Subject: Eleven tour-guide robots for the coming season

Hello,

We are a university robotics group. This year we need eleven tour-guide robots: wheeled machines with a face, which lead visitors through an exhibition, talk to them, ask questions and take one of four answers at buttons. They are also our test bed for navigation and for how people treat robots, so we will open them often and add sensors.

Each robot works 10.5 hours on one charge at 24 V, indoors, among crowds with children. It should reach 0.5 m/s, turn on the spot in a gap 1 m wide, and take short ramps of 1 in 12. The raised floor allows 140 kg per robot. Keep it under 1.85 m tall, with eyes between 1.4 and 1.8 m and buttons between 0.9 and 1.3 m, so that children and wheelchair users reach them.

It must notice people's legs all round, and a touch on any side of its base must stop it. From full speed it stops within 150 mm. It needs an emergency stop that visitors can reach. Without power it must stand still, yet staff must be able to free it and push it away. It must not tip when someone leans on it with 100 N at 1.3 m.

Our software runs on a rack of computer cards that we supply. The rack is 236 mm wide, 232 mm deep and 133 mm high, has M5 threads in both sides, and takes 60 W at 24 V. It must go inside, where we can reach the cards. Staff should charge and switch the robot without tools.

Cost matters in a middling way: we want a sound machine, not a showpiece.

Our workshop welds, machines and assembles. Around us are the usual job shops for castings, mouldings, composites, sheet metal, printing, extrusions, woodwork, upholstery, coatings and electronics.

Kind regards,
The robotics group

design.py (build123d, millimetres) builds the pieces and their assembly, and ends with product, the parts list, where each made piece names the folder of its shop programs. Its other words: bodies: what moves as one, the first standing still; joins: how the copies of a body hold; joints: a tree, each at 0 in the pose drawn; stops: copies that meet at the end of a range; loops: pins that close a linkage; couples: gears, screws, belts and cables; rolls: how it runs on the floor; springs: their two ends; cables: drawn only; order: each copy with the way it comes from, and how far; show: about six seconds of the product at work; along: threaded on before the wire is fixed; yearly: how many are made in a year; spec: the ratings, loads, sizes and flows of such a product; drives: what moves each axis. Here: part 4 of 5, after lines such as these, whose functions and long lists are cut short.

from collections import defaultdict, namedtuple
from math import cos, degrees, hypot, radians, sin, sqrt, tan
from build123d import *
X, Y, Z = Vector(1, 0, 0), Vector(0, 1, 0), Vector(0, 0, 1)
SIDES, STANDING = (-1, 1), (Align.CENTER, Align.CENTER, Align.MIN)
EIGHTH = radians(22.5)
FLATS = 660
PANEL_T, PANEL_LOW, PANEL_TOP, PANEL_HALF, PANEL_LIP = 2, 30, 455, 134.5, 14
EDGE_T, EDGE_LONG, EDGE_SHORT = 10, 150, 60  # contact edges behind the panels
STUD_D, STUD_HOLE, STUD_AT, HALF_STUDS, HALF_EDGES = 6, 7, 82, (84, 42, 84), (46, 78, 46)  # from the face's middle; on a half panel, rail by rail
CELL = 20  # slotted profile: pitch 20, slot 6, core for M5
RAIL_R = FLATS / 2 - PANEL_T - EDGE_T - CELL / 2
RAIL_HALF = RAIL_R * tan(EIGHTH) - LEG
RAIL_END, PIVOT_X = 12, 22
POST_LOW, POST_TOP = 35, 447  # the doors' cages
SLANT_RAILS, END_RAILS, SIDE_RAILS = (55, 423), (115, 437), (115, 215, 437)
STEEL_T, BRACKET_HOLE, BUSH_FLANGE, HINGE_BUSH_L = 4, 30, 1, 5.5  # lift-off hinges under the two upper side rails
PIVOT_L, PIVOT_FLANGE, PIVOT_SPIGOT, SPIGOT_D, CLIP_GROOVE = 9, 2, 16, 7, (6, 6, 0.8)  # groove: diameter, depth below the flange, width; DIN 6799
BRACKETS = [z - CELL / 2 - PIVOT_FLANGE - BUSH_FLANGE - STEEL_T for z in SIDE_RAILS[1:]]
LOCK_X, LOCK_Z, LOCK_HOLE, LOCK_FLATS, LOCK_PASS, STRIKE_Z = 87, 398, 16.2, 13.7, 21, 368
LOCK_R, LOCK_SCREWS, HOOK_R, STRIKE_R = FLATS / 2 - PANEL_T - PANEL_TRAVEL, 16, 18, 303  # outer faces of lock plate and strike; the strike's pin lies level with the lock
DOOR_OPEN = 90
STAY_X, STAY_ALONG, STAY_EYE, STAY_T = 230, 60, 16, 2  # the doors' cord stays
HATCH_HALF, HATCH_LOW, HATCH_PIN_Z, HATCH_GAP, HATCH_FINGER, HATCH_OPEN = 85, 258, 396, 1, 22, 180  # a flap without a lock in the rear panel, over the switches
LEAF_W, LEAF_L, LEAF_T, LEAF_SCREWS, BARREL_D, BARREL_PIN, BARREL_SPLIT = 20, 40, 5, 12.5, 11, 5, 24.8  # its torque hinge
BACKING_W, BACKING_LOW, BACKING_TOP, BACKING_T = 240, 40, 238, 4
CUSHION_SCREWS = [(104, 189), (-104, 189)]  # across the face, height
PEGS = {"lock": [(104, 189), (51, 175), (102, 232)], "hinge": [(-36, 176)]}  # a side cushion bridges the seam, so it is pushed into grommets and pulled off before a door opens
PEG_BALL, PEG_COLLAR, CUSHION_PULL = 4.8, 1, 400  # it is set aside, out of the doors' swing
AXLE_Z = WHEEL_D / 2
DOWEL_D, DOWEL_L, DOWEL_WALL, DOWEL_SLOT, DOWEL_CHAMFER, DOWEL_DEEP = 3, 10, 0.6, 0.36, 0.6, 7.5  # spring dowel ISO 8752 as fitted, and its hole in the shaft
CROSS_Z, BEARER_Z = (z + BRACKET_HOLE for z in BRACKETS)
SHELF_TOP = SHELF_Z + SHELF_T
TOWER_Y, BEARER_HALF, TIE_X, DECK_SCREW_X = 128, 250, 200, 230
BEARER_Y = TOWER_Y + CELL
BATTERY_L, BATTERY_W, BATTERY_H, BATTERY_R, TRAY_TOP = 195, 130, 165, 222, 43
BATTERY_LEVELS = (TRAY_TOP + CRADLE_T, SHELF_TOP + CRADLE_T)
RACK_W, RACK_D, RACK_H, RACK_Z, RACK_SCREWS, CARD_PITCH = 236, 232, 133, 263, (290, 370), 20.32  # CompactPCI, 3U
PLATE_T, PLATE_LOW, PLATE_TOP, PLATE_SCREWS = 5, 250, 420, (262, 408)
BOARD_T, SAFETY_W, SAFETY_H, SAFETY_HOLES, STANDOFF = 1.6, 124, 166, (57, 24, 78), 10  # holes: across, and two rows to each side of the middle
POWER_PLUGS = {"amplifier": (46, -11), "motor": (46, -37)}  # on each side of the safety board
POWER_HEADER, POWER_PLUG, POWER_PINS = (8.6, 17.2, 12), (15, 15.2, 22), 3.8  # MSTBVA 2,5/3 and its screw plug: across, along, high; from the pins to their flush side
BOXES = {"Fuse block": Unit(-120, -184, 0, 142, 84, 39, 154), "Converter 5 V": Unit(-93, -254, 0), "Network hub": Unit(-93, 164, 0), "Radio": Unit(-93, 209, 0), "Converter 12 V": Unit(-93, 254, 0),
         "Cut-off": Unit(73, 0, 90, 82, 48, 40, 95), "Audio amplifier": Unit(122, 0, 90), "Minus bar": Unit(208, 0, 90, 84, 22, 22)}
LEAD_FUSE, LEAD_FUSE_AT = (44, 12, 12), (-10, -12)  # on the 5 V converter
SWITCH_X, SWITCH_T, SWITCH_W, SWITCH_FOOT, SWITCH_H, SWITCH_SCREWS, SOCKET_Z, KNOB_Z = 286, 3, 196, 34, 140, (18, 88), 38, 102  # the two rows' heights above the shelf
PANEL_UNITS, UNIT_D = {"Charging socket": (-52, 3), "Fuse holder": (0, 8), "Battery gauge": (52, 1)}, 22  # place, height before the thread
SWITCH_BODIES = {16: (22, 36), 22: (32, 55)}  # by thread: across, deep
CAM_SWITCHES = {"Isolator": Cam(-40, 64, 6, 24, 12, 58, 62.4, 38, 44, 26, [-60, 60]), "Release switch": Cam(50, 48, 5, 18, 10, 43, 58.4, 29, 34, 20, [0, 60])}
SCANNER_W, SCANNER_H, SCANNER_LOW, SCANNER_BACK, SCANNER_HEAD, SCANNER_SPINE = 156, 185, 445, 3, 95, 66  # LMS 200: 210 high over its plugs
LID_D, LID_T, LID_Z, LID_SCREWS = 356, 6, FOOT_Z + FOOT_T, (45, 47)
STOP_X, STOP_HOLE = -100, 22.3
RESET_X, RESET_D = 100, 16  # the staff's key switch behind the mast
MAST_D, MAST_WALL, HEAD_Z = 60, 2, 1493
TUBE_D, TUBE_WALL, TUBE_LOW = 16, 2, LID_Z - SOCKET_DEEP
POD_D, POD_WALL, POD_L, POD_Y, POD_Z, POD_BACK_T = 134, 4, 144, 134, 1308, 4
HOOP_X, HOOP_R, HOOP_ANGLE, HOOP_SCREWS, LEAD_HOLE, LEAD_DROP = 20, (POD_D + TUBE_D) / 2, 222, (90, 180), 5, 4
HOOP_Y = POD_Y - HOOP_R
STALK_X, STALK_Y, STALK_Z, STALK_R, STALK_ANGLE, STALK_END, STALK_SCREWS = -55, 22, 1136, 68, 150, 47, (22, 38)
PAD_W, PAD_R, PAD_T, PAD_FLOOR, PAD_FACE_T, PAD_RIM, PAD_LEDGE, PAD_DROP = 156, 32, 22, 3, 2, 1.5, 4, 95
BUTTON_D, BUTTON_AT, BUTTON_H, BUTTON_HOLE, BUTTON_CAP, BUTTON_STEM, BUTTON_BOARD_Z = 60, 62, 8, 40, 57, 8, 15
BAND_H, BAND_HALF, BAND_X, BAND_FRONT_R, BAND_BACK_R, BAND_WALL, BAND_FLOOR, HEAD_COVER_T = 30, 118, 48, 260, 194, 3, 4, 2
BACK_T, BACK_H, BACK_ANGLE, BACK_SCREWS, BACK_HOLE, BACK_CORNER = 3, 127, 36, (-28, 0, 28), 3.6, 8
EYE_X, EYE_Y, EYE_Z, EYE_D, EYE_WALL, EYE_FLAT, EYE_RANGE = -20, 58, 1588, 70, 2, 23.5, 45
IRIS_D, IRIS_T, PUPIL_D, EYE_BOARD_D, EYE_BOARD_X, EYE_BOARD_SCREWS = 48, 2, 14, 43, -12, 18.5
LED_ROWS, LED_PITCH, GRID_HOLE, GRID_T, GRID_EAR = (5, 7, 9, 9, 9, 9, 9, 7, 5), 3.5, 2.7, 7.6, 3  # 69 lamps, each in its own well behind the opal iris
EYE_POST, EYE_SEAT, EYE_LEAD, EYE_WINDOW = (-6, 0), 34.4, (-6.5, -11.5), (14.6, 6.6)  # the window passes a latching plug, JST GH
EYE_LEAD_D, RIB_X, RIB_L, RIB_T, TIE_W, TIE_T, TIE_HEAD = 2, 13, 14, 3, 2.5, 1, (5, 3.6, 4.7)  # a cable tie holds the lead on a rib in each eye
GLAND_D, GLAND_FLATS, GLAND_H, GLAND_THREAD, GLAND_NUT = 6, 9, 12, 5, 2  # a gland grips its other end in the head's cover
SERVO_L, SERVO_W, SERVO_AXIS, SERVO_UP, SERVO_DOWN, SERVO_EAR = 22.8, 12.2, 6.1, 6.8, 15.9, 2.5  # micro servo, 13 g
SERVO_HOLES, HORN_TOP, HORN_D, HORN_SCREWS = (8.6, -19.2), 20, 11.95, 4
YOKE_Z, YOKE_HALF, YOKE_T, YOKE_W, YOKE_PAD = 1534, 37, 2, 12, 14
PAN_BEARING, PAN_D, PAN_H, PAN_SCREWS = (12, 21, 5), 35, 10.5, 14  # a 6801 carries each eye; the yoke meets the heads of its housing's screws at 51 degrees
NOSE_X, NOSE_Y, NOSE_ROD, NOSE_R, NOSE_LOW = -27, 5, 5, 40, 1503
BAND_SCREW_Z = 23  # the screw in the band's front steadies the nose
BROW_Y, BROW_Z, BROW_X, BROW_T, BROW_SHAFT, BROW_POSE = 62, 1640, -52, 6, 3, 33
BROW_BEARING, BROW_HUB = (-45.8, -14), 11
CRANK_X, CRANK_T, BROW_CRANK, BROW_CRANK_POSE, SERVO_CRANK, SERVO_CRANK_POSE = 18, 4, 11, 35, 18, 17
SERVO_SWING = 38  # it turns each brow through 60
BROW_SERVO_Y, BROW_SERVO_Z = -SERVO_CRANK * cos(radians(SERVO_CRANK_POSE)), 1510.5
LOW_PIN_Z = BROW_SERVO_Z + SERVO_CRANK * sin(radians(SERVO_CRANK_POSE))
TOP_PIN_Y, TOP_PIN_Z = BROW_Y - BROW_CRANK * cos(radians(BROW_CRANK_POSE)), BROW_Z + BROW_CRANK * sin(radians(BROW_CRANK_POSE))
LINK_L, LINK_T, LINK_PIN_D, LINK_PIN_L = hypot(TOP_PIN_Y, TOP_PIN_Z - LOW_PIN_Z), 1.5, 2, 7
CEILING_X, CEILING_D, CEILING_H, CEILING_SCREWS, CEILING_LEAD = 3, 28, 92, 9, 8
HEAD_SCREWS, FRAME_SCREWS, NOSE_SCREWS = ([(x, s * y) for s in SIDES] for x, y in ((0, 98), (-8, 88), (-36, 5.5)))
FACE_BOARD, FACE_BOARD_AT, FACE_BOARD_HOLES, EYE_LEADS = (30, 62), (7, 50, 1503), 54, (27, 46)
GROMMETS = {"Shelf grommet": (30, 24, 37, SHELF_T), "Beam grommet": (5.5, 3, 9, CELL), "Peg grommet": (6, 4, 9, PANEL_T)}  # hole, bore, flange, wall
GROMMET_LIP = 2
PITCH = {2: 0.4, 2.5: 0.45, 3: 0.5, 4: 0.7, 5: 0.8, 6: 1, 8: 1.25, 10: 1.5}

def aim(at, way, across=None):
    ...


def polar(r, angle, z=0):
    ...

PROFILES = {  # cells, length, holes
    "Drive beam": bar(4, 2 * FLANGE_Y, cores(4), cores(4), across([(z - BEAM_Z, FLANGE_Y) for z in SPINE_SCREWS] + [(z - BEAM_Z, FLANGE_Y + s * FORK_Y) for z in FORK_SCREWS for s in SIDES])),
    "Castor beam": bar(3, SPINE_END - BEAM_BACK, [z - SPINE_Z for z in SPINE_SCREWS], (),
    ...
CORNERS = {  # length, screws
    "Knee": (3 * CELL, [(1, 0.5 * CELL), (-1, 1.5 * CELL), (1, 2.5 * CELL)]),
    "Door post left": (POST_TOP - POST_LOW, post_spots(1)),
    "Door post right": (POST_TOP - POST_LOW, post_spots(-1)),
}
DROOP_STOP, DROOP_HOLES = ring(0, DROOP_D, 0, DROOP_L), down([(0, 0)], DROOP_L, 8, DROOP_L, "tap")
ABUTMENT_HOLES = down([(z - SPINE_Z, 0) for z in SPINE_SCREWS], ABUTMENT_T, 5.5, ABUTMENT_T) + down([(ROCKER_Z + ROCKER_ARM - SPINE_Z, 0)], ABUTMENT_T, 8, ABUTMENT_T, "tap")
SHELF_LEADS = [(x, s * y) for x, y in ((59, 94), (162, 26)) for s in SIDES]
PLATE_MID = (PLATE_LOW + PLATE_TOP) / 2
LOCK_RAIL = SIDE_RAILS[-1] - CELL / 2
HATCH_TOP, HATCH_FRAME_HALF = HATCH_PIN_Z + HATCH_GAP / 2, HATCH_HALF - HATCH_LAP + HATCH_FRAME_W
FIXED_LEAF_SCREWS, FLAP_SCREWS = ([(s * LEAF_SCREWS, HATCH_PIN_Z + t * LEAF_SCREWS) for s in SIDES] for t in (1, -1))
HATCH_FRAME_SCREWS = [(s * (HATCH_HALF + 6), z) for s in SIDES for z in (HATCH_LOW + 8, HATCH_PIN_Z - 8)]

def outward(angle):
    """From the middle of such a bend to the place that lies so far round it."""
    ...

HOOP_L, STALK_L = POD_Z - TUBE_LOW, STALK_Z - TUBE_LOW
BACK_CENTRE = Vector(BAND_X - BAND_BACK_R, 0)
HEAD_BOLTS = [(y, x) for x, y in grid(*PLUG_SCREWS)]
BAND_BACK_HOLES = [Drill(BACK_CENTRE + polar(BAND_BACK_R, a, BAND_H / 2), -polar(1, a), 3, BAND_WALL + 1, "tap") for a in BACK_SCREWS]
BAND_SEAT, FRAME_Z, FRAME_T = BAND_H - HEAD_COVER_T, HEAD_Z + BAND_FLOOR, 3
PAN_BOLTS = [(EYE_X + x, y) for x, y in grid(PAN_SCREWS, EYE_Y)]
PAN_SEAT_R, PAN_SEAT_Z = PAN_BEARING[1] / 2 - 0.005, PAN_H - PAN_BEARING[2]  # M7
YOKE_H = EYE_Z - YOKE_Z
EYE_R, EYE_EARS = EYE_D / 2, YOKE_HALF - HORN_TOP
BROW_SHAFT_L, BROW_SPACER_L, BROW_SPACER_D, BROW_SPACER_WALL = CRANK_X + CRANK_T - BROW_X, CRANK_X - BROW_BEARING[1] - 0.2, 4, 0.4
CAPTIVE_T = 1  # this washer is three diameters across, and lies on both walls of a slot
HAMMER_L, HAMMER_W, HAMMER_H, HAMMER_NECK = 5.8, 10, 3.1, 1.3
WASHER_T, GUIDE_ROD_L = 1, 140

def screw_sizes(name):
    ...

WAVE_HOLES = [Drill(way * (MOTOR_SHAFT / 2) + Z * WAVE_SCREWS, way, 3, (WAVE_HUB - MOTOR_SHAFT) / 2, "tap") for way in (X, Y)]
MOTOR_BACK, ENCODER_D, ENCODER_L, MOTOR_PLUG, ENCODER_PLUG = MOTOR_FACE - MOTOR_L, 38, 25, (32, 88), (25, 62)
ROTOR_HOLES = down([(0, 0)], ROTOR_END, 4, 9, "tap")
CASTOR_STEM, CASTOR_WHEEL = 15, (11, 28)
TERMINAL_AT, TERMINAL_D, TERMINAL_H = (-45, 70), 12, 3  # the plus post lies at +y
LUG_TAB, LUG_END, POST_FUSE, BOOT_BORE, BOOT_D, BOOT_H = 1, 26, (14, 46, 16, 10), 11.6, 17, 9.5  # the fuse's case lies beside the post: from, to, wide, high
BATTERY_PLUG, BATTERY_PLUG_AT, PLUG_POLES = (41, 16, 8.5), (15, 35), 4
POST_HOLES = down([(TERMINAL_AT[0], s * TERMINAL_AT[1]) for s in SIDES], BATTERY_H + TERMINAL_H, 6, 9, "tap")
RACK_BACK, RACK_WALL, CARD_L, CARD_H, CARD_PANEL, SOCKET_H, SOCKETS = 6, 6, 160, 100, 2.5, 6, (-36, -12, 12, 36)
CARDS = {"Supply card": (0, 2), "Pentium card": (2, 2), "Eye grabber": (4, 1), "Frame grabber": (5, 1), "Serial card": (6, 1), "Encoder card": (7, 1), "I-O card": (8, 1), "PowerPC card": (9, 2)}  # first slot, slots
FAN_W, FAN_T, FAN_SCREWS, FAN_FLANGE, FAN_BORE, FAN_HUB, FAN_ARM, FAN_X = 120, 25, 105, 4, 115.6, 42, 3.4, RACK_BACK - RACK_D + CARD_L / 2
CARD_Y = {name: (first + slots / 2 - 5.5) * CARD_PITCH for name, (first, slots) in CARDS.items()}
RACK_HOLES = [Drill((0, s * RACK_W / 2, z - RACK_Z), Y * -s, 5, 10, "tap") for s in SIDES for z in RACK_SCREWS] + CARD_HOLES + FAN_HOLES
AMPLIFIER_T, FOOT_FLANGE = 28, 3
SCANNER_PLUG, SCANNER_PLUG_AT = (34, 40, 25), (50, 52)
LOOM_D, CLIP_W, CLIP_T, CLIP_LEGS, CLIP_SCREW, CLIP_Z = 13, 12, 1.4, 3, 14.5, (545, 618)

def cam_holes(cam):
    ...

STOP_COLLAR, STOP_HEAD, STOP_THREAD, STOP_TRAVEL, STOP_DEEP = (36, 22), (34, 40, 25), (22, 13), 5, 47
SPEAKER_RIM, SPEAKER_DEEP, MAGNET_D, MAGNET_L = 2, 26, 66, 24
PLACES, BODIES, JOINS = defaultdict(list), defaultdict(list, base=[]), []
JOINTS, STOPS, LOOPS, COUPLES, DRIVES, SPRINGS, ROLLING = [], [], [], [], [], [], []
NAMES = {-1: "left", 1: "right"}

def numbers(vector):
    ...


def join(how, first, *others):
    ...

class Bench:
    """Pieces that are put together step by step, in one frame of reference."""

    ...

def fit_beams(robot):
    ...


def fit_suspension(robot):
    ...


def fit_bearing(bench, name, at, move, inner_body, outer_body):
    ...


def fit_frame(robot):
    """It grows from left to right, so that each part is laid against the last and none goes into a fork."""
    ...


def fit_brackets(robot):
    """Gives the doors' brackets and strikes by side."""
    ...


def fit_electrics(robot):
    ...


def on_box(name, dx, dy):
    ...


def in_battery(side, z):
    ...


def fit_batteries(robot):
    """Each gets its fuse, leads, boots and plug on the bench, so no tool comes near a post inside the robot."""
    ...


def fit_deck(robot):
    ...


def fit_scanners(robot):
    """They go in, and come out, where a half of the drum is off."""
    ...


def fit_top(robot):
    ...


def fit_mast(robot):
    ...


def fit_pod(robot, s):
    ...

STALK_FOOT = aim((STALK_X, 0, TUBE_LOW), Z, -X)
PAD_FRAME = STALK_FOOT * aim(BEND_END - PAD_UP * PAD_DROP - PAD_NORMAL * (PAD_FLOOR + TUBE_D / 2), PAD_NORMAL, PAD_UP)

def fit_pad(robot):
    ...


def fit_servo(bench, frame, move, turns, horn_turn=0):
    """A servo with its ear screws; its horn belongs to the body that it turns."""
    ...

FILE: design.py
def fit_eye(robot, s, pan_servo):
    pan, tilt = NAMES[s] + " pan", NAMES[s] + " tilt"
    yoke = robot.aside(Pos(EYE_X, s * EYE_Y, EYE_Z), pan)
    yoke.put("Yoke", Pos(0, 0, -YOKE_H), Z * 20)
    yoke.screws("Pan screw M2x6", [(t * HORN_SCREWS, 0, YOKE_T - YOKE_H) for t in SIDES], Z)
    eye, board = yoke.aside(body=tilt), aim(X * EYE_BOARD_X, -X, Z)
    shell = eye.put("Eye front")
    _, outer = fit_bearing(eye, "Eye bearing", aim(Y * -EYE_SEAT, Y), Y * -10, pan, tilt)
    tilt_servo = fit_servo(eye, aim(Y * EYE_EARS, Y, Z), X * 40, pan, 90)
    eye.put("Eye camera" if s < 0 else "Matrix board", board, X * -30)
    if s > 0:
        eye.put("Light grid", board * Pos(0, 0, BOARD_T), X * -30)
    screw, seat = ("Tapping screw 2.2x9.5", BOARD_T + GRID_EAR) if s > 0 else ("Tapping screw 2.2x6.5", BOARD_T)
    eye.screws(screw, [(EYE_BOARD_X - seat, 0, t * EYE_BOARD_SCREWS) for t in SIDES], -X)
    join("glue", shell, outer, eye.put("Blue iris" if s < 0 else "Opal iris", aim(X * -EYE_FLAT, X), X * -10))  # the iris lies on a ring of removable tape
    tie = eye.place("Cable tie", aim((RIB_X, EYE_LEAD[0], EYE_LEAD[1] + RIB_T / 2), X, Z))
    eye.steps.append({"put": [tie], "in_place": "tied"})
    join("tie", tie, shell)
    eye.put("Eye back", Location(), X * 40)
    eye.screws("Tapping screw 2.9x9.5", [(30, *EYE_POST)], X)
    yoke.take(NAMES[s] + " eye", eye, Z * 60)
    yoke.screws("Pan screw M2x6", [(t * HORN_SCREWS, YOKE_HALF + YOKE_T, 0) for t in SIDES], Y)
    yoke.put("Thin nut M3", aim(Y * -YOKE_HALF, Y), Z * 20)
    yoke.screws("Button screw M3x8", [Y * (-YOKE_HALF - YOKE_T)], -Y)
    robot.steps += yoke.steps
    yoke.hinge(pan, "base", (0, 0, 0), Z, range=[-EYE_RANGE, EYE_RANGE])
    yoke.hinge(tilt, pan, (0, 0, 0), Y, range=[-EYE_RANGE, EYE_RANGE])
    DRIVES.append({"joint": pan, "by": pan_servo, "rated": 0.06, "peak": 0.18, "speed": 180})
    DRIVES.append({"joint": tilt, "by": tilt_servo, "rated": 0.06, "peak": 0.18, "speed": 160})


def link_x(s):
    return CRANK_X + CRANK_T + 0.1 + SIDES.index(s) * (LINK_T + 0.1)


def fit_brow(robot, s, holder):
    name, axis = NAMES[s] + " brow", Vector(0, s * BROW_Y, BROW_Z)
    nose = robot.put("Nose rod", aim((NOSE_X, s * NOSE_Y, NOSE_LOW), Z, Y * s), Z * 30)
    join("glue", nose, holder, robot.put("Brow bearing", aim(axis, Z * s, X), Y * (s * 15)))
    brow = robot.aside(aim(axis + X * (BROW_X + (1 + s) * BROW_T / 2), X * -s, (0, -s * cos(radians(BROW_POSE)), sin(radians(BROW_POSE)))), name)
    brow.put("Brow")
    brow.put("Brow shaft", brow.frame.inverse() * aim(axis + X * BROW_X, X), Z * (-s * 15))
    brow.screws("Set screw M2x4", [(0, -BROW_HUB / 2, BROW_T / 2)], -Y)
    crank = robot.aside(aim(axis + X * CRANK_X, X, (0, -s * cos(radians(BROW_CRANK_POSE)), sin(radians(BROW_CRANK_POSE)))), name)
    crank.put("Brow spacer", Pos(0, 0, -BROW_SPACER_L), X * -20)
    lever = crank.put("Brow crank", Location(), X * -30)
    crank.take(name, brow, Z * -90)
    crank.screws("Set screw M2x4", [(-BROW_HUB / 2, 0, CRANK_T / 2)], -X)
    join("press", lever, crank.put("Link pin", Pos(BROW_CRANK, 0, link_x(s) + LINK_T + 0.1 - CRANK_X), Z * 15))
    robot.steps += crank.steps
    robot.hinge(name, "base", axis, X * -s)
    robot.hinge(NAMES[s] + " link", "brows", (link_x(s), 0, LOW_PIN_Z), X)
    LOOPS.append({"between": [NAMES[s] + " link", name], "at": numbers((link_x(s), s * TOP_PIN_Y, TOP_PIN_Z)), "axis": [1, 0, 0]})


def fit_head(robot):
    robot.put("Head band", Pos(0, 0, HEAD_Z), Z * 20)
    robot.screws("Sunk screw M5x16", [(x, y, FRAME_Z) for x, y in HEAD_BOLTS], Z)
    works = robot.aside()
    works.put("Servo frame", Pos(0, 0, FRAME_Z))
    axis, arm = Vector(CRANK_X, BROW_SERVO_Y, BROW_SERVO_Z), Vector(0, cos(radians(SERVO_CRANK_POSE)), sin(radians(SERVO_CRANK_POSE)))
    servo = fit_servo(works, aim(axis - X * HORN_TOP, X, Y), Z * 30, "brows", SERVO_CRANK_POSE + 90)
    pans = {s: fit_servo(works, aim((EYE_X, s * EYE_Y, YOKE_Z - HORN_TOP), Z, Y * -s), Z * 30, NAMES[s] + " pan", 90) for s in SIDES}
    works.put("Face board", Pos(FACE_BOARD_AT), Z * 30)
    works.screws("Tapping screw 2.2x6.5", [Vector(FACE_BOARD_AT) + (0, s * FACE_BOARD_HOLES / 2, BOARD_T) for s in SIDES], Z)
    crank = works.put("Servo crank", aim(axis, X, arm), X * 20, body="brows")
    works.screws("Pan screw M2x8", [axis + X * CRANK_T + X.cross(arm) * (s * HORN_SCREWS) for s in SIDES], X, "brows")
    for s in SIDES:
        works.put("Brow link", aim((link_x(s), 0, LOW_PIN_Z), X, (0, s * TOP_PIN_Y, TOP_PIN_Z - LOW_PIN_Z)), X * 20, body=NAMES[s] + " link")
    join("press", crank, works.put("Link pin", aim((link_x(1) + LINK_T + 0.1, 0, LOW_PIN_Z), X), X * 15, body="brows"))
    robot.take("head works", works, Z * 40)
    robot.screws("Pan screw M3x6", [(x, y, FRAME_Z + FRAME_T) for x, y in FRAME_SCREWS], Z)
    holder = robot.put("Nose block", Pos(0, 0, FRAME_Z + FRAME_T), Z * 30)
    cover = robot.aside(Pos(0, 0, HEAD_Z + BAND_SEAT))
    cover.put("Head cover")
    cover.put_all("Head gland", [Pos(EYE_LEADS[0], s * EYE_LEADS[1], HEAD_COVER_T) for s in SIDES], Z * 10)
    cover.put_all("Gland nut", [aim((EYE_LEADS[0], s * EYE_LEADS[1], 0), -Z, Y) for s in SIDES], Z * -10)
    cover.put("Ceiling camera", Pos(CEILING_X, 0, HEAD_COVER_T), Z * 20)
    cover.screws("Pan screw M3x6", [(CEILING_X, s * CEILING_SCREWS, 0) for s in SIDES], -Z)
    for s in SIDES:
        at = Pos(EYE_X, s * EYE_Y, HEAD_COVER_T)
        housing = cover.put("Pan housing", at, Z * 20)
        inner, outer = fit_bearing(cover, "Pan bearing", at * Pos(0, 0, PAN_SEAT_Z), Z * 15, NAMES[s] + " pan", "base")
        join("press", housing, outer)
        join("glue", pans[s][1], inner)  # retaining compound; the horn comes off its spline with the cover
    cover.screws("Cap screw M3x16", [(x, y, HEAD_COVER_T + PAN_H) for x, y in PAN_BOLTS], Z)
    cover.put_all("Nut M3", [aim((x, y, 0), -Z, Y) for x, y in PAN_BOLTS], Z * -10)
    robot.take("head cover", cover, Z * 18, X * -110)
    robot.screws("Tapping screw 2.9x9.5", [(x, y, HEAD_Z + BAND_H) for x, y in HEAD_SCREWS], Z)
    robot.screws("Pan screw M3x30", [(x, y, HEAD_Z + BAND_H) for x, y in NOSE_SCREWS], Z)
    robot.screws("Tapping screw 2.9x9.5", [(-BAND_X, 0, HEAD_Z + BAND_SCREW_Z)], -X)
    for s in SIDES:
        fit_eye(robot, s, pans[s])
    robot.hinge("brows", "base", axis, X, range=[-SERVO_SWING, 0])
    DRIVES.append({"joint": "brows", "by": servo, "rated": 0.06, "peak": 0.18, "speed": 150})
    for s in SIDES:
        fit_brow(robot, s, holder)
    robot.put("Head back", Pos(BACK_CENTRE + Z * HEAD_Z), X * 40)
    for hole in BAND_BACK_HOLES:
        robot.screws("Button screw M3x6", [hole.at - hole.way * BACK_T + Z * HEAD_Z], -hole.way)


# The faces of the front door: the way each looks, its panel, and the heights of its rails
DOOR_FACES = [(90, "hinge", SIDE_RAILS), (135, "full", SLANT_RAILS), (180, "full", END_RAILS), (225, "full", SLANT_RAILS), (270, "lock", SIDE_RAILS)]
STAY_SEAT = polar(RAIL_R - CELL / 2, 135, SLANT_RAILS[1]) + polar(STAY_ALONG, 45)
PANELS = {"full": "Panel", "hinge": "Hinge panel", "lock": "Lock panel"}
HATCH_FACE = ("rear door", 180)
HANDS = {"full": 0, "hinge": 1, "lock": -1}  # the side of its face that a panel covers


def upholster(bench, r):
    at = aim(X * r, Z, -Y)
    backing = bench.put("Cushion plate", aim(X * (r + BACKING_T), -X, -Y))
    join("glue", bench.put("Cushion core", at, X * 20), backing, bench.put("Cushion cover", at, X * 100))


def fit_hatch(face):
    """The torque hinge holds the flap shut, or open over the charger's cable."""
    inside, leaves = FLATS / 2 - PANEL_T, aim((FLATS / 2, 0, HATCH_PIN_Z), X, -Z)
    frame = face.put("Hatch frame", aim(X * inside, -X, -Y), X * -20)
    face.screws("Button screw M4x6", [(FLATS / 2, y, z) for y, z in HATCH_FRAME_SCREWS], X)
    hatch = face.aside(body="hatch")
    flap = hatch.put("Hatch", aim(X * FLATS / 2, -X, -Y))
    hinge = hatch.step([hatch.place("Fixed leaf", leaves, face.body), hatch.place("Moving leaf", leaves)], X * 20)
    hatch.screws("Sunk screw M4x14", [(FLATS / 2 + LEAF_T, y, z) for y, z in FLAP_SCREWS], X)
    hatch.put_all("Lock nut M4", [aim((inside, y, z), -X) for y, z in FLAP_SCREWS], X * -15)
    face.take("hatch", hatch, X * 30)
    face.screws("Sunk screw M4x14", [(FLATS / 2 + LEAF_T, y, z) for y, z in FIXED_LEAF_SCREWS], X)
    face.hinge("hatch", face.body, (FLATS / 2 + BARREL_D / 2, 0, HATCH_PIN_Z), -Y, range=[0, HATCH_OPEN], holds_by=hinge)
    STOPS.append({"joint": "hatch", "at": 0, "between": [flap, frame]})


def fit_panel(door, turn, kind, heights):
    """Its studs carry it and slide in the rails; the contact edges press it out until the screws' washers meet the rails."""
    face, hung, hatch = door.aside(Rot(0, 0, turn)), door.aside(Rot(0, 0, turn)), (door.body, turn) == HATCH_FACE
    panel = face.put("Hatch panel" if hatch else PANELS[kind], aim((FLATS / 2, 0, PANEL_LOW), -X, -Y))
    studs = [(s * STUD_AT, z) for z in heights for s in SIDES] if kind == "full" else [(HANDS[kind] * y, z) for y, z in zip(HALF_STUDS, heights)]
    join("weld", panel, *face.put_all("Weld stud", [aim((FLATS / 2 - PANEL_T, y, z), -X) for y, z in studs], X * -20))
    if hatch:
        fit_hatch(face)
    if kind == "full":
        cushion = face.aside()
        upholster(cushion, FLATS / 2)
        face.take(f"{door.body} cushion {turn}", cushion, X * 20)
        face.screws("Button screw M4x6", [(FLATS / 2 - PANEL_T, -x, z) for x, z in CUSHION_SCREWS], -X)
    else:
        face.put_all("Peg grommet", [aim((FLATS / 2, -x, z), -X) for x, z in PEGS[kind]], X * 10)
    hung.take(f"{door.body} panel {turn}", face, X * 60)
    hung.screws("Washer screw M4x10", [(RAIL_R - CELL / 2, y, z) for y, z in studs], -X)
    door.steps += hung.steps
    return panel


def fit_side_cushion(robot):  # the right one; the left side stands bare
    cushion, r = robot.aside(Rot(0, 0, 90), "side cushion"), FLATS / 2 + GROMMET_LIP + PEG_COLLAR
    upholster(cushion, r)
    cushion.put_all("Ball stud", [aim((r, -x, z), -X) for pegs in PEGS.values() for x, z in pegs], X * -15)
    robot.take("side cushion", cushion, Y * CUSHION_PULL)
    JOINTS.append({"name": "side cushion", "type": "slide", "on": "rear door", "moves": "side cushion", "at": [0, r, PEGS["lock"][0][1]], "axis": [0, 1, 0], "range": [0, CUSHION_PULL], "loose": True})


def fit_lock(rail, lock):
    """The lock is fast to the door's top rail; the panel floats round its head."""
    face, at = rail.aside(Rot(0, 0, 270)), aim((LOCK_R, -LOCK_X, LOCK_Z), X, Y)
    seats = [Vector(RAIL_R, s * LOCK_SCREWS - LOCK_X, LOCK_RAIL) for s in SIDES]
    for seat in seats:
        face.hammer_nuts([seat], -Z, Y * 110)
    face.put("Lock plate", aim((RAIL_R, -LOCK_X, LOCK_RAIL), -Z, Y), Z * -20)
    face.screws("Washer screw M5x8", [seat - Z * PANEL_T for seat in seats], -Z)
    parts = face.step([face.place("Lock barrel", at * Rot(0, 0, 90)), face.place("Lock plug", at * Rot(0, 0, 90), lock)], X * 30)
    face.put("Lock nut", at * Pos(0, 0, -PANEL_T - 2.5), X * -30)
    face.put("Lock cam", at, X * -20, body=lock)
    face.hinge(lock, rail.body, at.position, X, range=[0, 90], holds_by=parts)
    rail.steps += face.steps


def fit_door(robot, name, turn, brackets, strike):
    door, first = robot.aside(Rot(0, 0, turn), name + " door"), []
    for k, (a, kind, heights) in enumerate(DOOR_FACES):
        way = polar(1, a - 90 if kind == "hinge" else a + 90)
        for z, along in zip(heights, HALF_EDGES):
            rail = door.aside()
            profile = rail.put("Door rail" if kind == "full" else "Door half rail", aim(polar(RAIL_R, a, z) - way * RAIL_HALF, way, polar(1, a)))
            edge = rail.put("Long contact edge" if kind == "full" else "Short contact edge", aim(polar(RAIL_R + CELL / 2, a, z) + polar(HANDS[kind] * along, a + 90), way, polar(1, a)), polar(10, a))
            join("snap", edge, profile)
            if kind == "hinge" and z in SIDE_RAILS[1:]:
                rail.put("Hinge sleeve", Pos(-PIVOT_X, RAIL_R, z - CELL / 2 - PIVOT_FLANGE), Z * -25)
                rail.screws("Washer screw M5x14", [(-PIVOT_X, RAIL_R, z + CELL / 2)], Z)
            if kind == "lock" and z == heights[-1]:
                fit_lock(rail, name + " lock")
            if k == 1 and z == heights[-1]:
                rail.stay_eye(STAY_SEAT, -polar(1, a), way, way * -80)
            if k:
                door.take(f"{name} rail {a} {z}", rail, way * 20)
                door.corner_screws(frame, [(1, z - POST_LOW)])
            else:
                first.append((z, rail))
        if kind != "lock":
            frame = aim(polar(RAIL_R / cos(EIGHTH), a + 22.5, POST_LOW), Z, polar(1, a + 22.5))
            post = door.put("Door post right" if k % 2 else "Door post left", frame, *([polar(20, a + 90)] if k else []))
            for z, rail in [] if k else first:
                door.take(f"{name} rail {a} {z}", rail, way * 20)
            door.corner_screws(frame, [(-1, z - POST_LOW) for z in heights])
    panels = [fit_panel(door, *face) for face in DOOR_FACES]
    hung = door.aside()
    hung.take(door.body, door, Z * (PIVOT_L + 2), X * -340)
    hung.put("Circlip", aim((-PIVOT_X, RAIL_R, BRACKETS[1] + STEEL_T + BUSH_FLANGE - sum(CLIP_GROOVE[1:])), Z, Vector(1, 1)), Vector(-40, -40), Z * 70)
    robot.steps += hung.steps
    door.hinge(door.body, "base", (-PIVOT_X, RAIL_R, SIDE_RAILS[1]), -Z, range=[0, DOOR_OPEN], after={name + " lock": 90, "side cushion": CUSHION_PULL}, holds_by="hand")
    STOPS.extend([{"joint": door.body, "at": 0, "between": [post, strike]}, {"joint": door.body, "at": DOOR_OPEN, "between": [panels[0], brackets[0]]}])


def put_together():
    robot = Bench()
    fit_beams(robot)
    fit_suspension(robot)
    fit_frame(robot)
    fit_electrics(robot)
    fittings = fit_brackets(robot)
    fit_batteries(robot)
    fit_door(robot, "front", 0, fittings[1], fittings[-1][2])
    fit_door(robot, "rear", 180, fittings[-1], fittings[1][2])
    fit_deck(robot)
    fit_top(robot)
    fit_scanners(robot)
    fit_mast(robot)
    for s in SIDES:
        fit_pod(robot, s)
    fit_pad(robot)
    fit_head(robot)
    fit_side_cushion(robot)
    return robot.steps


ORDER = put_together()


# ======== Cables

SAFETY_PLUGS = {**{f"{side} {plug}": (s * x, y) for s, side in NAMES.items() for plug, (x, y) in {**POWER_PLUGS, "enable": (48, 7)}.items()},
                "supply": (-48, 18), "computer": (-48, 41), "encoders": (-48, 65), "release": (48, 18), "reset": (48, 29), "stop": (48, 43), "charger": (48, 57), "gauge": (48, 67),
                "rear door": (-24, 77), "front door": (24, 77)}
FACE_PLUGS = {"supply": (-6, -19), "computer": (6, -19), "video": (8, -25), "brows": (-10, -9), "left pan": (10, -9), "right pan": (-10, 9), "left eye": (11, 4), "right eye": (11, 16)}
BUTTON_PLUGS = {"computer": (22, -STALK_Y), "supply": (22, STALK_Y)}
PLUG_H, SMALL_PLUG_H, AMPLIFIER_LEADS, PASSAGE_Y = 7, 3.6, 80, -148
PLUG_HEIGHTS = {"supply": 11, "gauge": 6}  # JST VH and PH; the safety board's other small plugs are XH
BLACK, RED, GREY = "black rubber", "red plastic", "grey plastic"


def laid(d, points, body="base"):
    """The points of a cable that is laid along straight runs, with a bend at each corner."""
    points = [Vector(p) for p in points]
    ways = [(b - a).normalized() for a, b in zip(points, points[1:])]
    stations = [(points[0], ways[0])]
    for corner, before, after in zip(points[1:], ways, ways[1:]):
        reach = 3.3 * d * tan(radians(before.get_angle(after)) / 2)
        stations += [(corner - before * reach, before), (corner + after * reach, after)]
    return [[body, numbers(p), numbers(way)] for p, way in stations + [(points[-1], ways[-1])]]


def cable(d, finish, *points, body="base"):
    return {"d": d, "finish": finish, "through": laid(d, points, body)}


def up(x, y, low, high):
    return [(x, y, low), (x, y, high)]


def from_box(name, dx, dy, z):
    at = on_box(name, dx, dy)
    return up(at.X, at.Y, at.Z, z)


def rearward(dy, z):
    """From the fuse block, between the left tower post and the batteries."""
    return [*from_box("Fuse block", 62, dy, z), (-25, PASSAGE_Y, z), (50, PASSAGE_Y, z)]


def from_card(name, socket, z):
    at = Vector(RACK_BACK - RACK_D - CARD_PANEL - SOCKET_H, CARD_Y[name], RACK_Z + RACK_H / 2 + SOCKETS[socket])
    return [at, *up(at.X - 42 + 7 * socket, at.Y, at.Z, z)]


def safety_z(plug):
    return PLATE_MID + SAFETY_PLUGS[plug][1]


def from_safety(plug, x):
    y, high = SAFETY_PLUGS[plug][0], POWER_PLUG[2] if plug.endswith(tuple(POWER_PLUGS)) else PLUG_HEIGHTS.get(plug, PLUG_H)
    return [(CELL / 2 + PLATE_T + STANDOFF + BOARD_T + high, y, safety_z(plug)), (x, y, safety_z(plug))]


def from_amplifier(s, z, x, y=AMPLIFIER_LEADS):
    return [(CELL / 2 + PLATE_T + AMPLIFIER_T, s * y, z), (x, s * y, z)]

def from_switch(name, x, dy=0, dz=0):
    if name in CAM_SWITCHES:
        y, z, deep = CAM_SWITCHES[name].y, KNOB_Z, CAM_SWITCHES[name].deep
    else:
        y, z, deep = PANEL_UNITS[name][0], SOCKET_Z, SWITCH_BODIES[UNIT_D][1]
    return [Vector(at, y + dy, SHELF_TOP + z + dz) for at in (SWITCH_X - SWITCH_T - deep, x)]


def on_battery(s, low, x, y, z=BATTERY_PLUG[2] / 2):
    return (in_battery(s, low) * Pos(x, y, BATTERY_H + z)).position


def from_battery(s, low, pole, x):
    """Inward from the plus (1) or minus (-1) pole of a battery's plug."""
    return [on_battery(s, low, at, BATTERY_PLUG_AT[1] + pole * PLUG_POLES) for at in (BATTERY_PLUG_AT[0] - BATTERY_PLUG[0] / 2, x)]


def from_face(plug):
    return Vector(FACE_BOARD_AT) + Vector(*FACE_PLUGS[plug], BOARD_T)


def up_loom(s, lane, low):
    """Up through the clips on a tower post, to above the scanners: lanes 0 to 5 lie round lane 6."""
    offset = polar(4.2 * (lane < 6), 60 * lane)
    return up(offset.X - CELL / 2 - CLIP_T - LOOM_D / 2, s * (TOWER_Y - CLIP_SCREW + offset.Y), low, SCANNER_LOW + SCANNER_H + 16 + 1.3 * offset.Y)


def over_scanners(source, s, lane, *places):
    loom = up_loom(s, lane, tuple(source[-1])[2])
    return [*source, *loom, *[(x, y, loom[1][2]) for x, y in places]]


def back(points):
    return points[::-1]


def battery_cables():
    """Each stack is a string of 24 V, with the upper battery's plus on the main fuse and the lower one's minus on the minus bar."""
    (lower, upper), (x, y), cables = BATTERY_LEVELS, BATTERY_PLUG_AT, []
    for s in SIDES:
        for low in BATTERY_LEVELS:
            for pole, finish, start in ((1, RED, POST_FUSE[1]), (-1, BLACK, LUG_END)):
                post, way = pole * TERMINAL_AT[1], y + pole * PLUG_POLES
                cables.append(cable(4.5, finish, *[on_battery(s, low, *p) for p in ((TERMINAL_AT[0] + start, post), (55, post), (55, way), (x + BATTERY_PLUG[0] / 2, way))]))
        plus, minus = from_battery(s, lower, 1, -76), from_battery(s, upper, -1, -76)
        cables.append(cable(4.5, GREY, *plus, *up(64, s * 101, plus[1].Z, minus[1].Z), *back(minus)))
        minus = from_battery(s, lower, -1, -60 - 20 * s)
        cables.append(cable(4.5, BLACK, *minus, *up(158, s * 31, minus[1].Z, 284), *back(from_box("Minus bar", -5, s * 29, 284))))
        plus, main = from_battery(s, upper, 1, -64 - 16 * s), from_switch("Fuse holder", 212, s * 4)
        cables.append(cable(4.5, RED, *plus, *[(at, main[1].Y, plus[1].Z) for at in (180, main[1].X)], *back(main)))
    return cables


def supply_cables():
    """From the main fuse and the charging socket to the isolator, through the cut-off to the fuse block, and on from its ways."""
    isolator, row, r = CAM_SWITCHES["Isolator"], SHELF_TOP + SOCKET_Z, SWITCH_BODIES[UNIT_D][0] / 2
    x, under, side, socket = SWITCH_X - 40, SHELF_TOP + KNOB_Z - isolator.body / 2, isolator.y + isolator.body / 2, PANEL_UNITS["Charging socket"][0]
    run, fuses, supply = from_switch("Isolator", 200, 20, 5), BOXES["Fuse block"], safety_z("supply")
    cables = [
        cable(4.5, RED, *up(x, 4, row + sqrt(r ** 2 - 4 ** 2), under + 15), (x, side, under + 15)),
        cable(4, RED, *up(x, socket, row + r, under)),
        cable(4, BLACK, *from_switch("Charging socket", 213, 13), on_box("Minus bar", 5, socket + 13)),
        cable(4.5, RED, *run, (100, 20, run[0].Z), *back(from_box("Cut-off", 0, 20, run[0].Z))),
        cable(2.5, BLACK, *from_box("Cut-off", 15, 4, 293), *back(from_box("Minus bar", -7, 11, 293))),
        cable(4.5, RED, *rearward(30, 300), (108, -85, 300), *back(from_box("Cut-off", 0, -20, 300))),
        cable(4.5, BLACK, *rearward(18, 307), (112, -85, 307), (145, -12, 307), *back(from_box("Minus bar", -5, -12, 307))),
        cable(4, RED, *rearward(6, 314), (122, -72, 314), *back(from_box("Audio amplifier", 0, -18, 314))),
        cable(5, RED, *rearward(-6, 339), (96, -105, 339), *back(from_amplifier(1, 339, 96, 112))),
        cable(5, RED, *rearward(-18, 346), (90, -110, 346), *back(from_amplifier(-1, 346, 90))),
        cable(4, RED, *rearward(-30, supply), (88, -110, supply), *back(from_safety("supply", 88))),
        cable(5, RED, *from_box("Fuse block", -60, 0, 421), *back(from_card("Supply card", 3, 421))),
        cable(4, RED, *from_box("Fuse block", 27, -30, 300), *back(from_box("Converter 5 V", 0, 12, 300))),
        cable(4, RED, *from_box("Fuse block", -35, 30, 400), *back(from_box("Converter 12 V", -30, 0, 400))),
        cable(4, RED, *from_box("Converter 12 V", 0, 0, 295), *back(from_box("Network hub", 0, 10, 295))),
        cable(4, RED, *from_box("Converter 12 V", 12, 0, 295), *back(from_box("Radio", 12, 0, 295)))]
    return cables + [cable(1.5, RED if s > 0 else BLACK, *[(FAN_X + s * 0.8, y, RACK_Z - 2) for y in (-FAN_W / 2, fuses.y + fuses.width / 2)]) for s in SIDES]


def base_cables():
    cables, plug_x, plug_y = [], SCANNER_BACK + SCANNER_PLUG_AT[0], SCANNER_PLUG_AT[1] + SCANNER_PLUG[1] / 2
    for s in SIDES:
        side, lane, (x, y) = NAMES[s], 4 + SIDES.index(s), SHELF_LEADS[-1]
        feed, motor = from_switch("Release switch", 206, -13, 5 + s * 10), from_switch("Release switch", 210, s * 6, -16)
        cables += [
            cable(6, BLACK, *from_amplifier(s, safety_z(side + " amplifier"), 72, 90), *back(from_safety(side + " amplifier", 72))),
            cable(3, GREY, *from_amplifier(s, safety_z(side + " enable") - 6, 58), *back(from_safety(side + " enable", 58))),
            cable(6, BLACK, *from_safety(side + " motor", 62), (100, s * 46, 326), (135, s * 46, 335 + s * 12), (175, 25, feed[0].Z), *back(feed)),
            cable(6, BLACK, *motor, *up(x + 3, s * (y - 5), motor[0].Z, 180), (90, s * MOTOR_PLUG[1], 150), (66, s * MOTOR_PLUG[1], AXLE_Z), (MOTOR_PLUG[0], s * MOTOR_PLUG[1], AXLE_Z)),
            cable(4, GREY, from_amplifier(s, 288, 0)[0], *up(64, s * 88, 288, AXLE_Z + 30), *up(64, s * (ENCODER_PLUG[1] + 2), AXLE_Z + 10, AXLE_Z - 2)[1:], (ENCODER_PLUG[0], s * (ENCODER_PLUG[1] + 2), AXLE_Z - 2)),
            cable(4, GREY, *from_card("Encoder card", SIDES.index(s), 190 + 4 * s), (-215, s * ENCODER_PLUG[1], 190 + 4 * s), *up(44, s * ENCODER_PLUG[1], 190 + 4 * s, AXLE_Z + 2), (ENCODER_PLUG[0], s * ENCODER_PLUG[1], AXLE_Z + 2)),
            cable(4, GREY, *from_card("I-O card", SIDES.index(s), 426), (58, s * AMPLIFIER_LEADS, 426), *back(from_amplifier(s, 372, 58))),
            cable(4, RED, *over_scanners(from_box("Fuse block", 30 + s * 8, 30, 436), -s, lane, (s * plug_x, -s * 94), (s * plug_x, -s * plug_y))),
            cable(4, GREY, *over_scanners(from_card("Serial card", 2 + SIDES.index(s), 431), s, lane, (s * plug_x, s * 94), (s * plug_x, s * plug_y)))]
    pilot, gauge, interlock = from_switch("Charging socket", 216, -8, -5), from_switch("Battery gauge", 214, 8), from_switch("Release switch", 208, 0, 17)
    return cables + [
        cable(3, GREY, *pilot, (pilot[1].X, pilot[1].Y, safety_z("charger")), (185, -25, safety_z("charger")), *back(from_safety("charger", 90))),
        cable(3, GREY, *gauge, (gauge[1].X, gauge[1].Y, safety_z("gauge")), (180, 30, safety_z("gauge")), *back(from_safety("gauge", 90))),
        cable(3, GREY, *interlock, (178, 34, 370), (135, 48, 370), *back(from_safety("release", 95))),
        cable(4, GREY, *from_box("Network hub", 25, 0, 295), *back(from_box("Radio", 25, 0, 295))),
        cable(4, GREY, *from_card("PowerPC card", 3, 409), *back(from_box("Network hub", -10, 5, 409))),
        cable(4, GREY, *from_card("Pentium card", 3, 414), *back(from_box("Network hub", 8, -5, 414))),
        cable(3, GREY, *from_card("Pentium card", 0, 424), *back(from_box("Audio amplifier", 0, 0, 424))),
        cable(4, GREY, *from_card("I-O card", 3, 434), (66, SAFETY_PLUGS["computer"][0], 434), *back(from_safety("computer", 66))),
        cable(4, GREY, *from_card("Encoder card", 3, 429), (50, SAFETY_PLUGS["encoders"][0], 429), *back(from_safety("encoders", 50))),
        cable(3, GREY, *over_scanners([*from_safety("reset", 78), (78, SAFETY_PLUGS["reset"][0] + 10, 429)], 1, 6, (-17, 20), (RESET_X, 20), (RESET_X, 0)), (RESET_X, 0, LID_Z - SWITCH_BODIES[RESET_D][1])),
        cable(4, RED, *over_scanners([*from_safety("stop", 66), (66, SAFETY_PLUGS["stop"][0] + 12, 424)], 1, 3, (STOP_X, 100), (STOP_X, 10)), (STOP_X, 10, LID_Z + LID_T - STOP_DEEP))]


def mast_cables():
    pad, stalk, cables = Bench(PAD_FRAME), Bench(STALK_FOOT), []
    over, under, lead = PAD_FLOOR + TUBE_D - TUBE_WALL - 2.2, BUTTON_BOARD_Z - BOARD_T - SMALL_PLUG_H + 1, POD_Z - LEAD_DROP
    fused, unfused = (on_box("Converter 5 V", *LEAD_FUSE_AT) + (s * LEAD_FUSE[0] / 2, 0, LEAD_FUSE[2] / 2) for s in SIDES)
    cables.append(cable(1.5, RED, unfused, *up(unfused.X + 8, unfused.Y, unfused.Z, unfused.Z - LEAD_FUSE[2] / 2)))
    buttons = (("computer", from_card("Pentium card", 1, 419), GREY), ("supply", [fused, *up(fused.X - 16, fused.Y, fused.Z, 403)], RED))
    face = (("supply", from_box("Converter 5 V", 25, 0, 412), RED, (1, 5)), ("computer", from_card("Pentium card", 2, 438), GREY, (6, 4)))
    for s, (plug, source, finish) in zip(SIDES, buttons):
        x, y = BUTTON_PLUGS[plug]
        bend = [stalk.point(Vector(STALK_R, -y, STALK_L) + outward(a) * STALK_R) for a in range(15, STALK_ANGLE, 15)]
        end = [pad.point(p) for p in ((PAD_DROP - 5, y, over), (PAD_DROP - STALK_END - 2, y, over), (x + 13, y, under), (x, y, under))]
        cables.append(cable(4, finish, *over_scanners(source, s, 2, (-24, y), (STALK_X, y)), (STALK_X, y, STALK_Z), *bend, *end))
    for s, (plug, source, finish, at) in zip(SIDES, face):
        end = from_face(plug) + Z * 2
        cables += [cable(4, finish, *over_scanners(source, s, 1, at), (*at, end.Z), end),
                   cable(2.4, BLACK, *over_scanners(from_box("Audio amplifier", -12, s * 30, 440), s, 0, (HOOP_X, s * HOOP_Y)), (HOOP_X, s * HOOP_Y, lead), (HOOP_X, s * (POD_Y - 24), lead),
                         (SPEAKER_DEEP + MAGNET_L - POD_L / 2, s * (POD_Y - 24), lead))]
    video = from_face("video") + Z * 2
    return cables + [cable(3, BLACK, *over_scanners(from_card("Frame grabber", 3, 427), -1, 3, (CEILING_X, 0)), (CEILING_X, 0, HEAD_Z + BAND_H)),
                     cable(2.5, BLACK, *over_scanners(from_card("Eye grabber", 2, 422), -1, 6, (7.5, 0)), (7.5, 0, video.Z), video)]


def servo_lead(*points, body="base"):
    """Minus, plus and pulse, one above the other."""
    return [cable(1, f"{colour} plastic", *[Vector(p) + Z * k for p in points], body=body) for k, colour in enumerate(("brown", "red", "orange"), -1)]


def head_cables():
    z, side = from_face("brows").Z + 2, EYE_X + SERVO_W / 2
    cables = [*servo_lead(from_face("right pan") + Z * 2, (side, from_face("right pan").Y, z)),
              *servo_lead(from_face("left pan") + Z * 2, (32, from_face("left pan").Y, z), (32, -EYE_Y, z), (side, -EYE_Y, z)),
              *servo_lead(from_face("brows") + Z * 2, (-13, from_face("brows").Y, z), (-13, BROW_SERVO_Y + SERVO_AXIS, z))]
    for s in SIDES:
        tilt, eye, hole = NAMES[s] + " tilt", Vector(EYE_X, s * EYE_Y, EYE_Z), Vector(EYE_LEADS[0], s * EYE_LEADS[1], z)
        start = from_face(NAMES[s] + " eye") + Z * 2
        run = [(hole.X, start.Y, z), hole] if s > 0 else [(36, start.Y - 8, z), (36, -25, z), hole]
        fixed = laid(EYE_LEAD_D, [start, *run, (hole.X, hole.Y, HEAD_Z + BAND_H + GLAND_H + 1)])
        loop = [["base", numbers((hole.X - k, s * (EYE_Y + 2 - 13 * cos(radians(90 * k))), HEAD_Z + 57 + 13 * sin(radians(90 * k)))), numbers((0, s * sin(radians(90 * k)), cos(radians(90 * k))))]
                for k in range(5)]
        cables.append({"d": EYE_LEAD_D, "finish": GREY, "through": fixed + loop + laid(EYE_LEAD_D, [eye + Vector(EYE_R - 3, *EYE_LEAD), eye + Vector(EYE_BOARD_X, *EYE_LEAD)], tilt)})
        cables += servo_lead(eye + (0, EYE_EARS - SERVO_DOWN, EYE_LEAD[1]), eye + (0, -3, EYE_LEAD[1]), eye + (EYE_BOARD_X, -3, EYE_LEAD[1]), body=tilt)
    return cables


def door_cables(name, turn):
    door, r, cables = Bench(Rot(0, 0, turn)), RAIL_R + CELL / 2 + EDGE_T / 2, []
    beside, above = HATCH_FRAME_HALF + 6, HATCH_TOP + 19  # the way round the hatch

    def on_face(a, along, z):
        return door.point(polar(r, a, z) + polar(along, a + 90))

    for a, kind, heights in DOOR_FACES:
        for low, high in zip(heights, heights[1:]):
            along = HANDS[kind] * 55 or 55
            way = [(along, low + 8), (along, high - 8)]
            if (name, a) == HATCH_FACE:
                way = [(-along, low + 8), (-along, HATCH_LOW - 50), (-beside, HATCH_LOW - 15), (-beside, above), (-along, above), (-along, high - 8)]
            cables.append(cable(2.5, BLACK, *[on_face(a, *p) for p in way], body=name))
    for (a, _, first), (b, _, second), level in zip(DOOR_FACES, DOOR_FACES[1:], (400, 85, 400, 85)):  # round the corners, clear of the studs
        z0, z1 = (min((z + s * 8 for z in heights for s in SIDES), key=lambda z: abs(z - level)) for heights in (first, second))
        way = [(70, above), (beside, above), (beside + 15, level)] if (name, a) == HATCH_FACE else [(70, level)]
        cables.append(cable(2.5, BLACK, *[on_face(a, *p) for p in ((70, z0), *way, (r * tan(EIGHTH), level))], on_face(b, -70, level), on_face(b, -70, z1), body=name))
    way = [(68, SIDE_RAILS[0] + 8), (68, 150), (115, 190), (115, 235), (68, 260)]  # from the chain's first edge, round the end of its second
    lead = laid(3, [*[on_face(90, *p) for p in way], door.point((-30, RAIL_R, 290))], name)
    plug = from_safety(name, 48)
    inside = [door.point((-36, 250, 330)), door.point((-36, 160, 330)), door.point((-36, 150, plug[1][2])), *([(30, 150, plug[1][2])] if name == "front door" else []), *back(plug)]
    eye, post = STAY_SEAT + polar(STAY_EYE, 225) - polar(1, 135), Vector(-STAY_X, BEARER_Y + CELL / 2 + 1, BEARER_Z - STAY_EYE)
    slack = laid(3, [door.point(p) for p in ((-150, 205, 423), (-104, 200, 423), (-104, 140, 423), (-170, 125, 423), (post.X, post.Y, 423), post)])
    stay = laid(3, [door.point(eye), door.point(eye + polar(6, 225))], name) + slack
    return cables + [{"d": 3, "finish": BLACK, "through": lead + laid(3, inside)}, {"d": 3, "finish": "white fabric", "through": stay}]


# ======== Lists of pieces

def made(material, finish, *names, **more):
    return {name: {"folder": name.lower().replace(" ", "_"), "material": material, "finish": finish, **more} for name in names}


def bought(what, material, finish, grams, threads=()):
    return {"bought": what, "material": material, "finish": finish, "grams": grams, **({"threads": list(threads)} if threads else {})}


def thread(male, d, z0, z1, pitch=None):
    return {"male": male, "d": d, "pitch": pitch or PITCH[d], "from": [0, 0, z0], "to": [0, 0, z1]}


def tapped(holes):
    return [{"male": False, "d": h.d, "pitch": PITCH[h.d], "from": numbers(h.at), "to": numbers(Vector(h.at) + h.way * h.depth)} for h in holes]


def screw(name):
    (standard, d, length), size = screw_sizes(name), name.split()[-1]
    if standard == "ISO10644":
        return bought(f"button head screw {size} with captive large washer, ISO 10644", "steel", "zinc steel", round(d * d * (0.096 + 0.0052 * length), 1), [thread(True, d, 0, CAPTIVE_T - length)])
    return {"bought": f"{standard} {size}", "finish": "zinc steel"}


ALLOY, BRIGHT, SILVER, DEEP_BLUE = "aluminium 6061-T6", "aluminium", "#9d9fa3 paint", "#0b6fa8 clear"
REDUCER, MOTOR = "strain wave reducer, cup component set 17, 50 to 1, 16 N m", "brushless servo motor 24 V 100 W, 0.3 N m, 0.6 peak, 3000 rpm, with Hall sensors and 500-line encoder"
CASTOR, SERVO, LOCK = "twin-wheel swivel castor 75, without hood, stem M10 x 15, 75 kg", "hobby servo micro 13 g, metal gears, 0.18 N m, with round horn", "cam lock 16 x 16 with a head 9 high and a hook cam, keyed alike"
FAN, HINGE, GLAND = "axial fan 120 x 120 x 25, 24 V, 135 m3/h", "torque hinge 40 x 40, left, 0.5 N m, for M4", "miniature brass cable gland M6 x 1 with locknut, cable 2 to 3 mm"
ISOLATOR, RELEASE = "changeover cam switch 32 A, charge-0-run, 3-pole, plate 64 x 64", "rotary cam switch 16 A, 2 positions 0-1, 8-pole, plate 48 x 48"
RACK = "CompactPCI system 3U, 24 V 60 W: rack, supply, PowerPC 750, Pentium III, I/O, two frame grabbers, encoder and RS-422 cards"
SCANNER, SPEAKER, STOP = "laser scanner SICK LMS 200, 180 degrees, 24 V 20 W", "loudspeaker 100 mm, 8 ohm 15 W", "latching stop button for a 22 mm hole, tapered red head on a tall collar, 2 NC"

PIECES = {
    **made("aluminium 6063-T6", BRIGHT, *PROFILES, *CORNERS, "Mast", "Hoop", "Stalk"),
    **made(ALLOY, BRIGHT, "Drive flange", "Gear housing", "Motor ring", "Wheel", "Rocker", "Castor plate", "Scanner cheek", "Drum lug", "Lid", "Mast foot", "Mast plug", "Collar",
           "Pad tray", "Button", "Head band", "Pan housing", "Brow crank", "Servo crank"),
    **made("aluminium 5052-H32", BRIGHT, "Shelf", "Battery tray", "Cradle", "Heat sink plate", "Switch panel", "Hatch frame", "Cushion plate", "Pad face", "Head cover", "Yoke", "Brow link"),
    **made("aluminium 5052-H32", SILVER, "Panel", "Hinge panel", "Lock panel", "Hatch panel", "Hatch"),
    **made("steel C45", "bright steel", "Output shaft", "Bearing spacer", "Seal sleeve", "Rocker pin"),
    **made("mild steel S235", "zinc steel", "Hinge bracket", "Strike", "Lock plate", "Cup washer", "End washer", "Nut bar"),
    **made("steel DC01", "black paint", "Grille"),
    **made("stainless steel 304", "stainless steel", "Brow shaft", "Brow spacer", "Link pin", "Hinge sleeve"),
    **made("stainless spring steel 301", "stainless steel", "Nose rod"),
    **made("spring steel", "bright steel", "Spring"),
    **made("acetal (POM)", "black plastic", "Spring seat"),
    **made("acetal (POM)", "black plastic", "Droop stop", threads=tapped(DROOP_HOLES)),
    **made("TPU", "#3a3a3c plastic", "Tread"),
    **made("foam", "#d8d4c4 foam", "Cushion core"),
    **made("fabric", "#a9abb2 fabric", "Cushion cover"),
    **made("acrylic", DEEP_BLUE, "Deck", "Drum half", "Brow", "Blue iris"),
    **made("acrylic", "clear", "Pod", "Pod back", "Head back"),
    **made("acrylic", "#9cc4ee clear", "Button ring", "Opal iris"),
    **made("PA12", "white plastic", "Strut sleeve", "Eye front", "Eye back", "Servo frame", "Nose block"),
    **made("PA12", "#b4b6ba plastic", "Brow bearing"),
    **made("PA12", "black plastic", "Baffle", "Door rest", "Light grid"),
    **made("card", "white card", "Label card"),
    **made("FR4", "green plastic", "Safety board", "Face board", "Button board", "Matrix board"),
    **made(ALLOY, BRIGHT, "Abutment", threads=tapped(ABUTMENT_HOLES[-1:])),
    **{name: screw(name) for name in PLACES if " screw " in name},
    **{name: {"bought": what} for name, what in {"Nut M3": "ISO4032 M3", "Pan bearing inner ring": "BEARING 6801", "Pan bearing outer ring": "BEARING 6801",
                                                 "Lock nut M4": "ISO10511 M4", "Nut M8": "ISO4032 M8", "Thin nut M8": "ISO4035 M8", "Nylon washer M4": "NYLON M4", "Thin nut M3": "ISO4035 M3", "Magnet": "MAGNET 4x3", "Nylon washer": "NYLON M5", "Guide rod": f"ROD M8x{GUIDE_ROD_L}",
                                                 "Wheel bearing inner ring": "BEARING 6202", "Wheel bearing outer ring": "BEARING 6202", "Eye bearing inner ring": "BEARING 683", "Eye bearing outer ring": "BEARING 683"}.items()},
    **{f"Panel nut M{d}": bought(f"panel nut M{d} x 1", "brass", "nickel", round(d * d / 95, 1), [thread(False, d, 0, 3, 1)]) for d in SWITCH_BODIES},
    **{name: bought(what, "pa6", "black plastic", grams, [thread(True, UNIT_D, -SWITCH_T, 7, 1)]) for name, (what, grams) in zip(PANEL_UNITS, (
        ("charging socket 24 V 15 A with pilot contact, keyed", 60), ("panel fuse holder with 30 A fuse, 10 x 38", 60), ("battery gauge 24 V for a 22 mm hole", 25)))},
    **{name + part: bought(what, material, finish, grams, [] if part else tapped(cam_holes(CAM_SWITCHES[name])))
       for name, what, weights in (("Isolator", ISOLATOR, (215, 20, 16)), ("Release switch", RELEASE, (125, 10, 8)))
       for (part, material, finish), grams in zip((("", "pa6", "black plastic"), (" plate", "abs", "grey plastic"), (" knob", "pa6", "black plastic")), weights)},
    "Reset switch": bought("key switch with spring return, 1 NO, 24 V 1 A", "pa6", "nickel", 30, [thread(True, RESET_D, -LID_T, 7, 1)]),
    **{name: bought(what, "aluminium", "#55585c paint", grams) for name, (what, grams) in zip(BOXES, (
        ("blade fuse block 32 V 100 A, 12 ways, with minus bar and cover, 165 x 84 x 39", 290), ("DC converter 24 V to 5 V 6 A, fused", 160), ("Ethernet hub, 5 ports, 12 V 3 W", 150),
        ("radio Ethernet bridge 12 V 5 W", 150), ("DC converter 24 V to 12 V 3 A, fused", 160), ("low-voltage battery cut-off 24 V 65 A, opens at 22.5 V, 106 x 48 x 40", 200),
        ("stereo audio amplifier 24 V 2 x 15 W", 170), ("bus bar 48 V 100 A, 5 screws, with cover", 70)))},
    **{name: bought(RACK, "FR4", BRIGHT, 200 * slots + 100) for name, (_, slots) in CARDS.items()},
    **{name: bought(f"rubber grommet for a {hole:g} mm hole, bore {bore}, {wall} mm wall", "rubber", "black rubber", grams) | {"flexible": True}
       for (name, (hole, bore, _, wall)), grams in zip(GROMMETS.items(), (4.5, 0.6, 0.25))},
    "Circlip": {"bought": "DIN6799 6", "flexible": True},
    "Card rack": bought(RACK, "aluminium", BRIGHT, 3100, tapped(RACK_HOLES)),
    "Hammer nut": bought("hammer nut for profile 20, slot 6, M5, steel", "steel", "zinc steel", 1, [thread(False, 5, HAMMER_NECK, -HAMMER_H)]),
    "Standoff": bought("hexagon standoff M3 x 10, male and female", "brass", "nickel", 2, [thread(True, 3, 0, -6), thread(False, 3, STANDOFF, STANDOFF - 6)]),
    "Rocker bush": bought("flanged plain bush 12 x 14 x 9, flange 20, plastic", "pom", "#55585c plastic", 0.8),
    "Hinge bush": bought("flanged plain bush 8 x 10 x 5.5, flange 15, plastic", "pom", "#55585c plastic", 0.4),
    "Shaft seal": bought("radial lip seal for a shaft of 20, 35 x 7, NBR", "rubber NBR", "black rubber", 7),
    "Key": bought("parallel key DIN6885 A 5 x 5 x 16, steel C45", "steel C45", "bright steel", 3),
    "Dowel": bought(f"slotted spring pin ISO 8752 {DOWEL_D} x {DOWEL_L}, heavy duty, 6.32 kN", "spring steel", "oiled spring steel", 0.33),
    "Circular spline": bought(REDUCER, "cast iron", "grey steel", 75),
    "Flexspline": bought(REDUCER, "alloy steel", "bright steel", 30),
    "Wave generator": bought(REDUCER, "bearing steel", "bright steel", 45, tapped(WAVE_HOLES)),
    "Motor": bought(MOTOR, "steel", "black paint", 800),
    "Motor rotor": bought(MOTOR, "steel", "bright steel", 190, tapped(ROTOR_HOLES)),
    "Castor stem": bought(CASTOR, "steel", "zinc steel", 35, [thread(True, 10, 0, CASTOR_STEM)]),
    "Castor body": bought(CASTOR, "zinc die-cast", "grey steel", 140),
    "Castor wheels": bought(CASTOR, "polyurethane", "#77797d plastic", 190),
    "Battery": bought("deep-cycle sealed lead-acid battery 12 V 39 Ah, size U1, M6 inserts", "lead in abs", "#2b2c2e plastic", 12600, tapped(POST_HOLES)),
    "Terminal fuse": bought("fuse 32 V 40 A in an insulated holder, with a tab for an M6 post", "pa6 and copper", "red plastic", 14),
    "Ring terminal": bought("insulated ring terminal M6, yellow, for 6 mm2", "copper", "yellow plastic", 2),
    "Terminal boot": bought("insulating rubber boot for a post of 12", "rubber", "black rubber", 1.8),
    "Pack plug": bought("keyed two-pole plug and socket 45 A, touch-proof, as a mated pair", "pc", "red plastic", 14),
    "Power plug": bought("board header MSTBVA 2,5/3 with its screw plug MSTB 2,5/3, 12 A, coded, as a mated pair", "pa66 and tinned brass", "green plastic", 8),
    "Lead fuse": bought("in-line holder with a fuse of 1 A, 5 x 20", "pa6", "black plastic", 5),
    "Head gland": bought(GLAND, "brass", "nickel", 4, [thread(True, GLAND_D, 0, -GLAND_THREAD)]),
    "Gland nut": bought(GLAND, "brass", "nickel", 0.7, [thread(False, GLAND_D, 0, GLAND_NUT)]),
    "Cable tie": bought("cable tie 2.5 x 100, nylon, 80 N", "pa66", "white plastic", 0.3) | {"flexible": True},
    "Fixed leaf": bought(HINGE, "zinc die-cast", "black paint", 38.5),
    "Moving leaf": bought(HINGE, "zinc die-cast", "black paint", 26.6),
    "Strap": bought("hook-and-loop strap 25 mm", "fabric", "black fabric", 16) | {"flexible": True},
    "Amplifier": bought("servo amplifier for brushless motors 24 V 6 A, 12 A peak, with opto-isolated enable input", "aluminium", "black paint", 350),
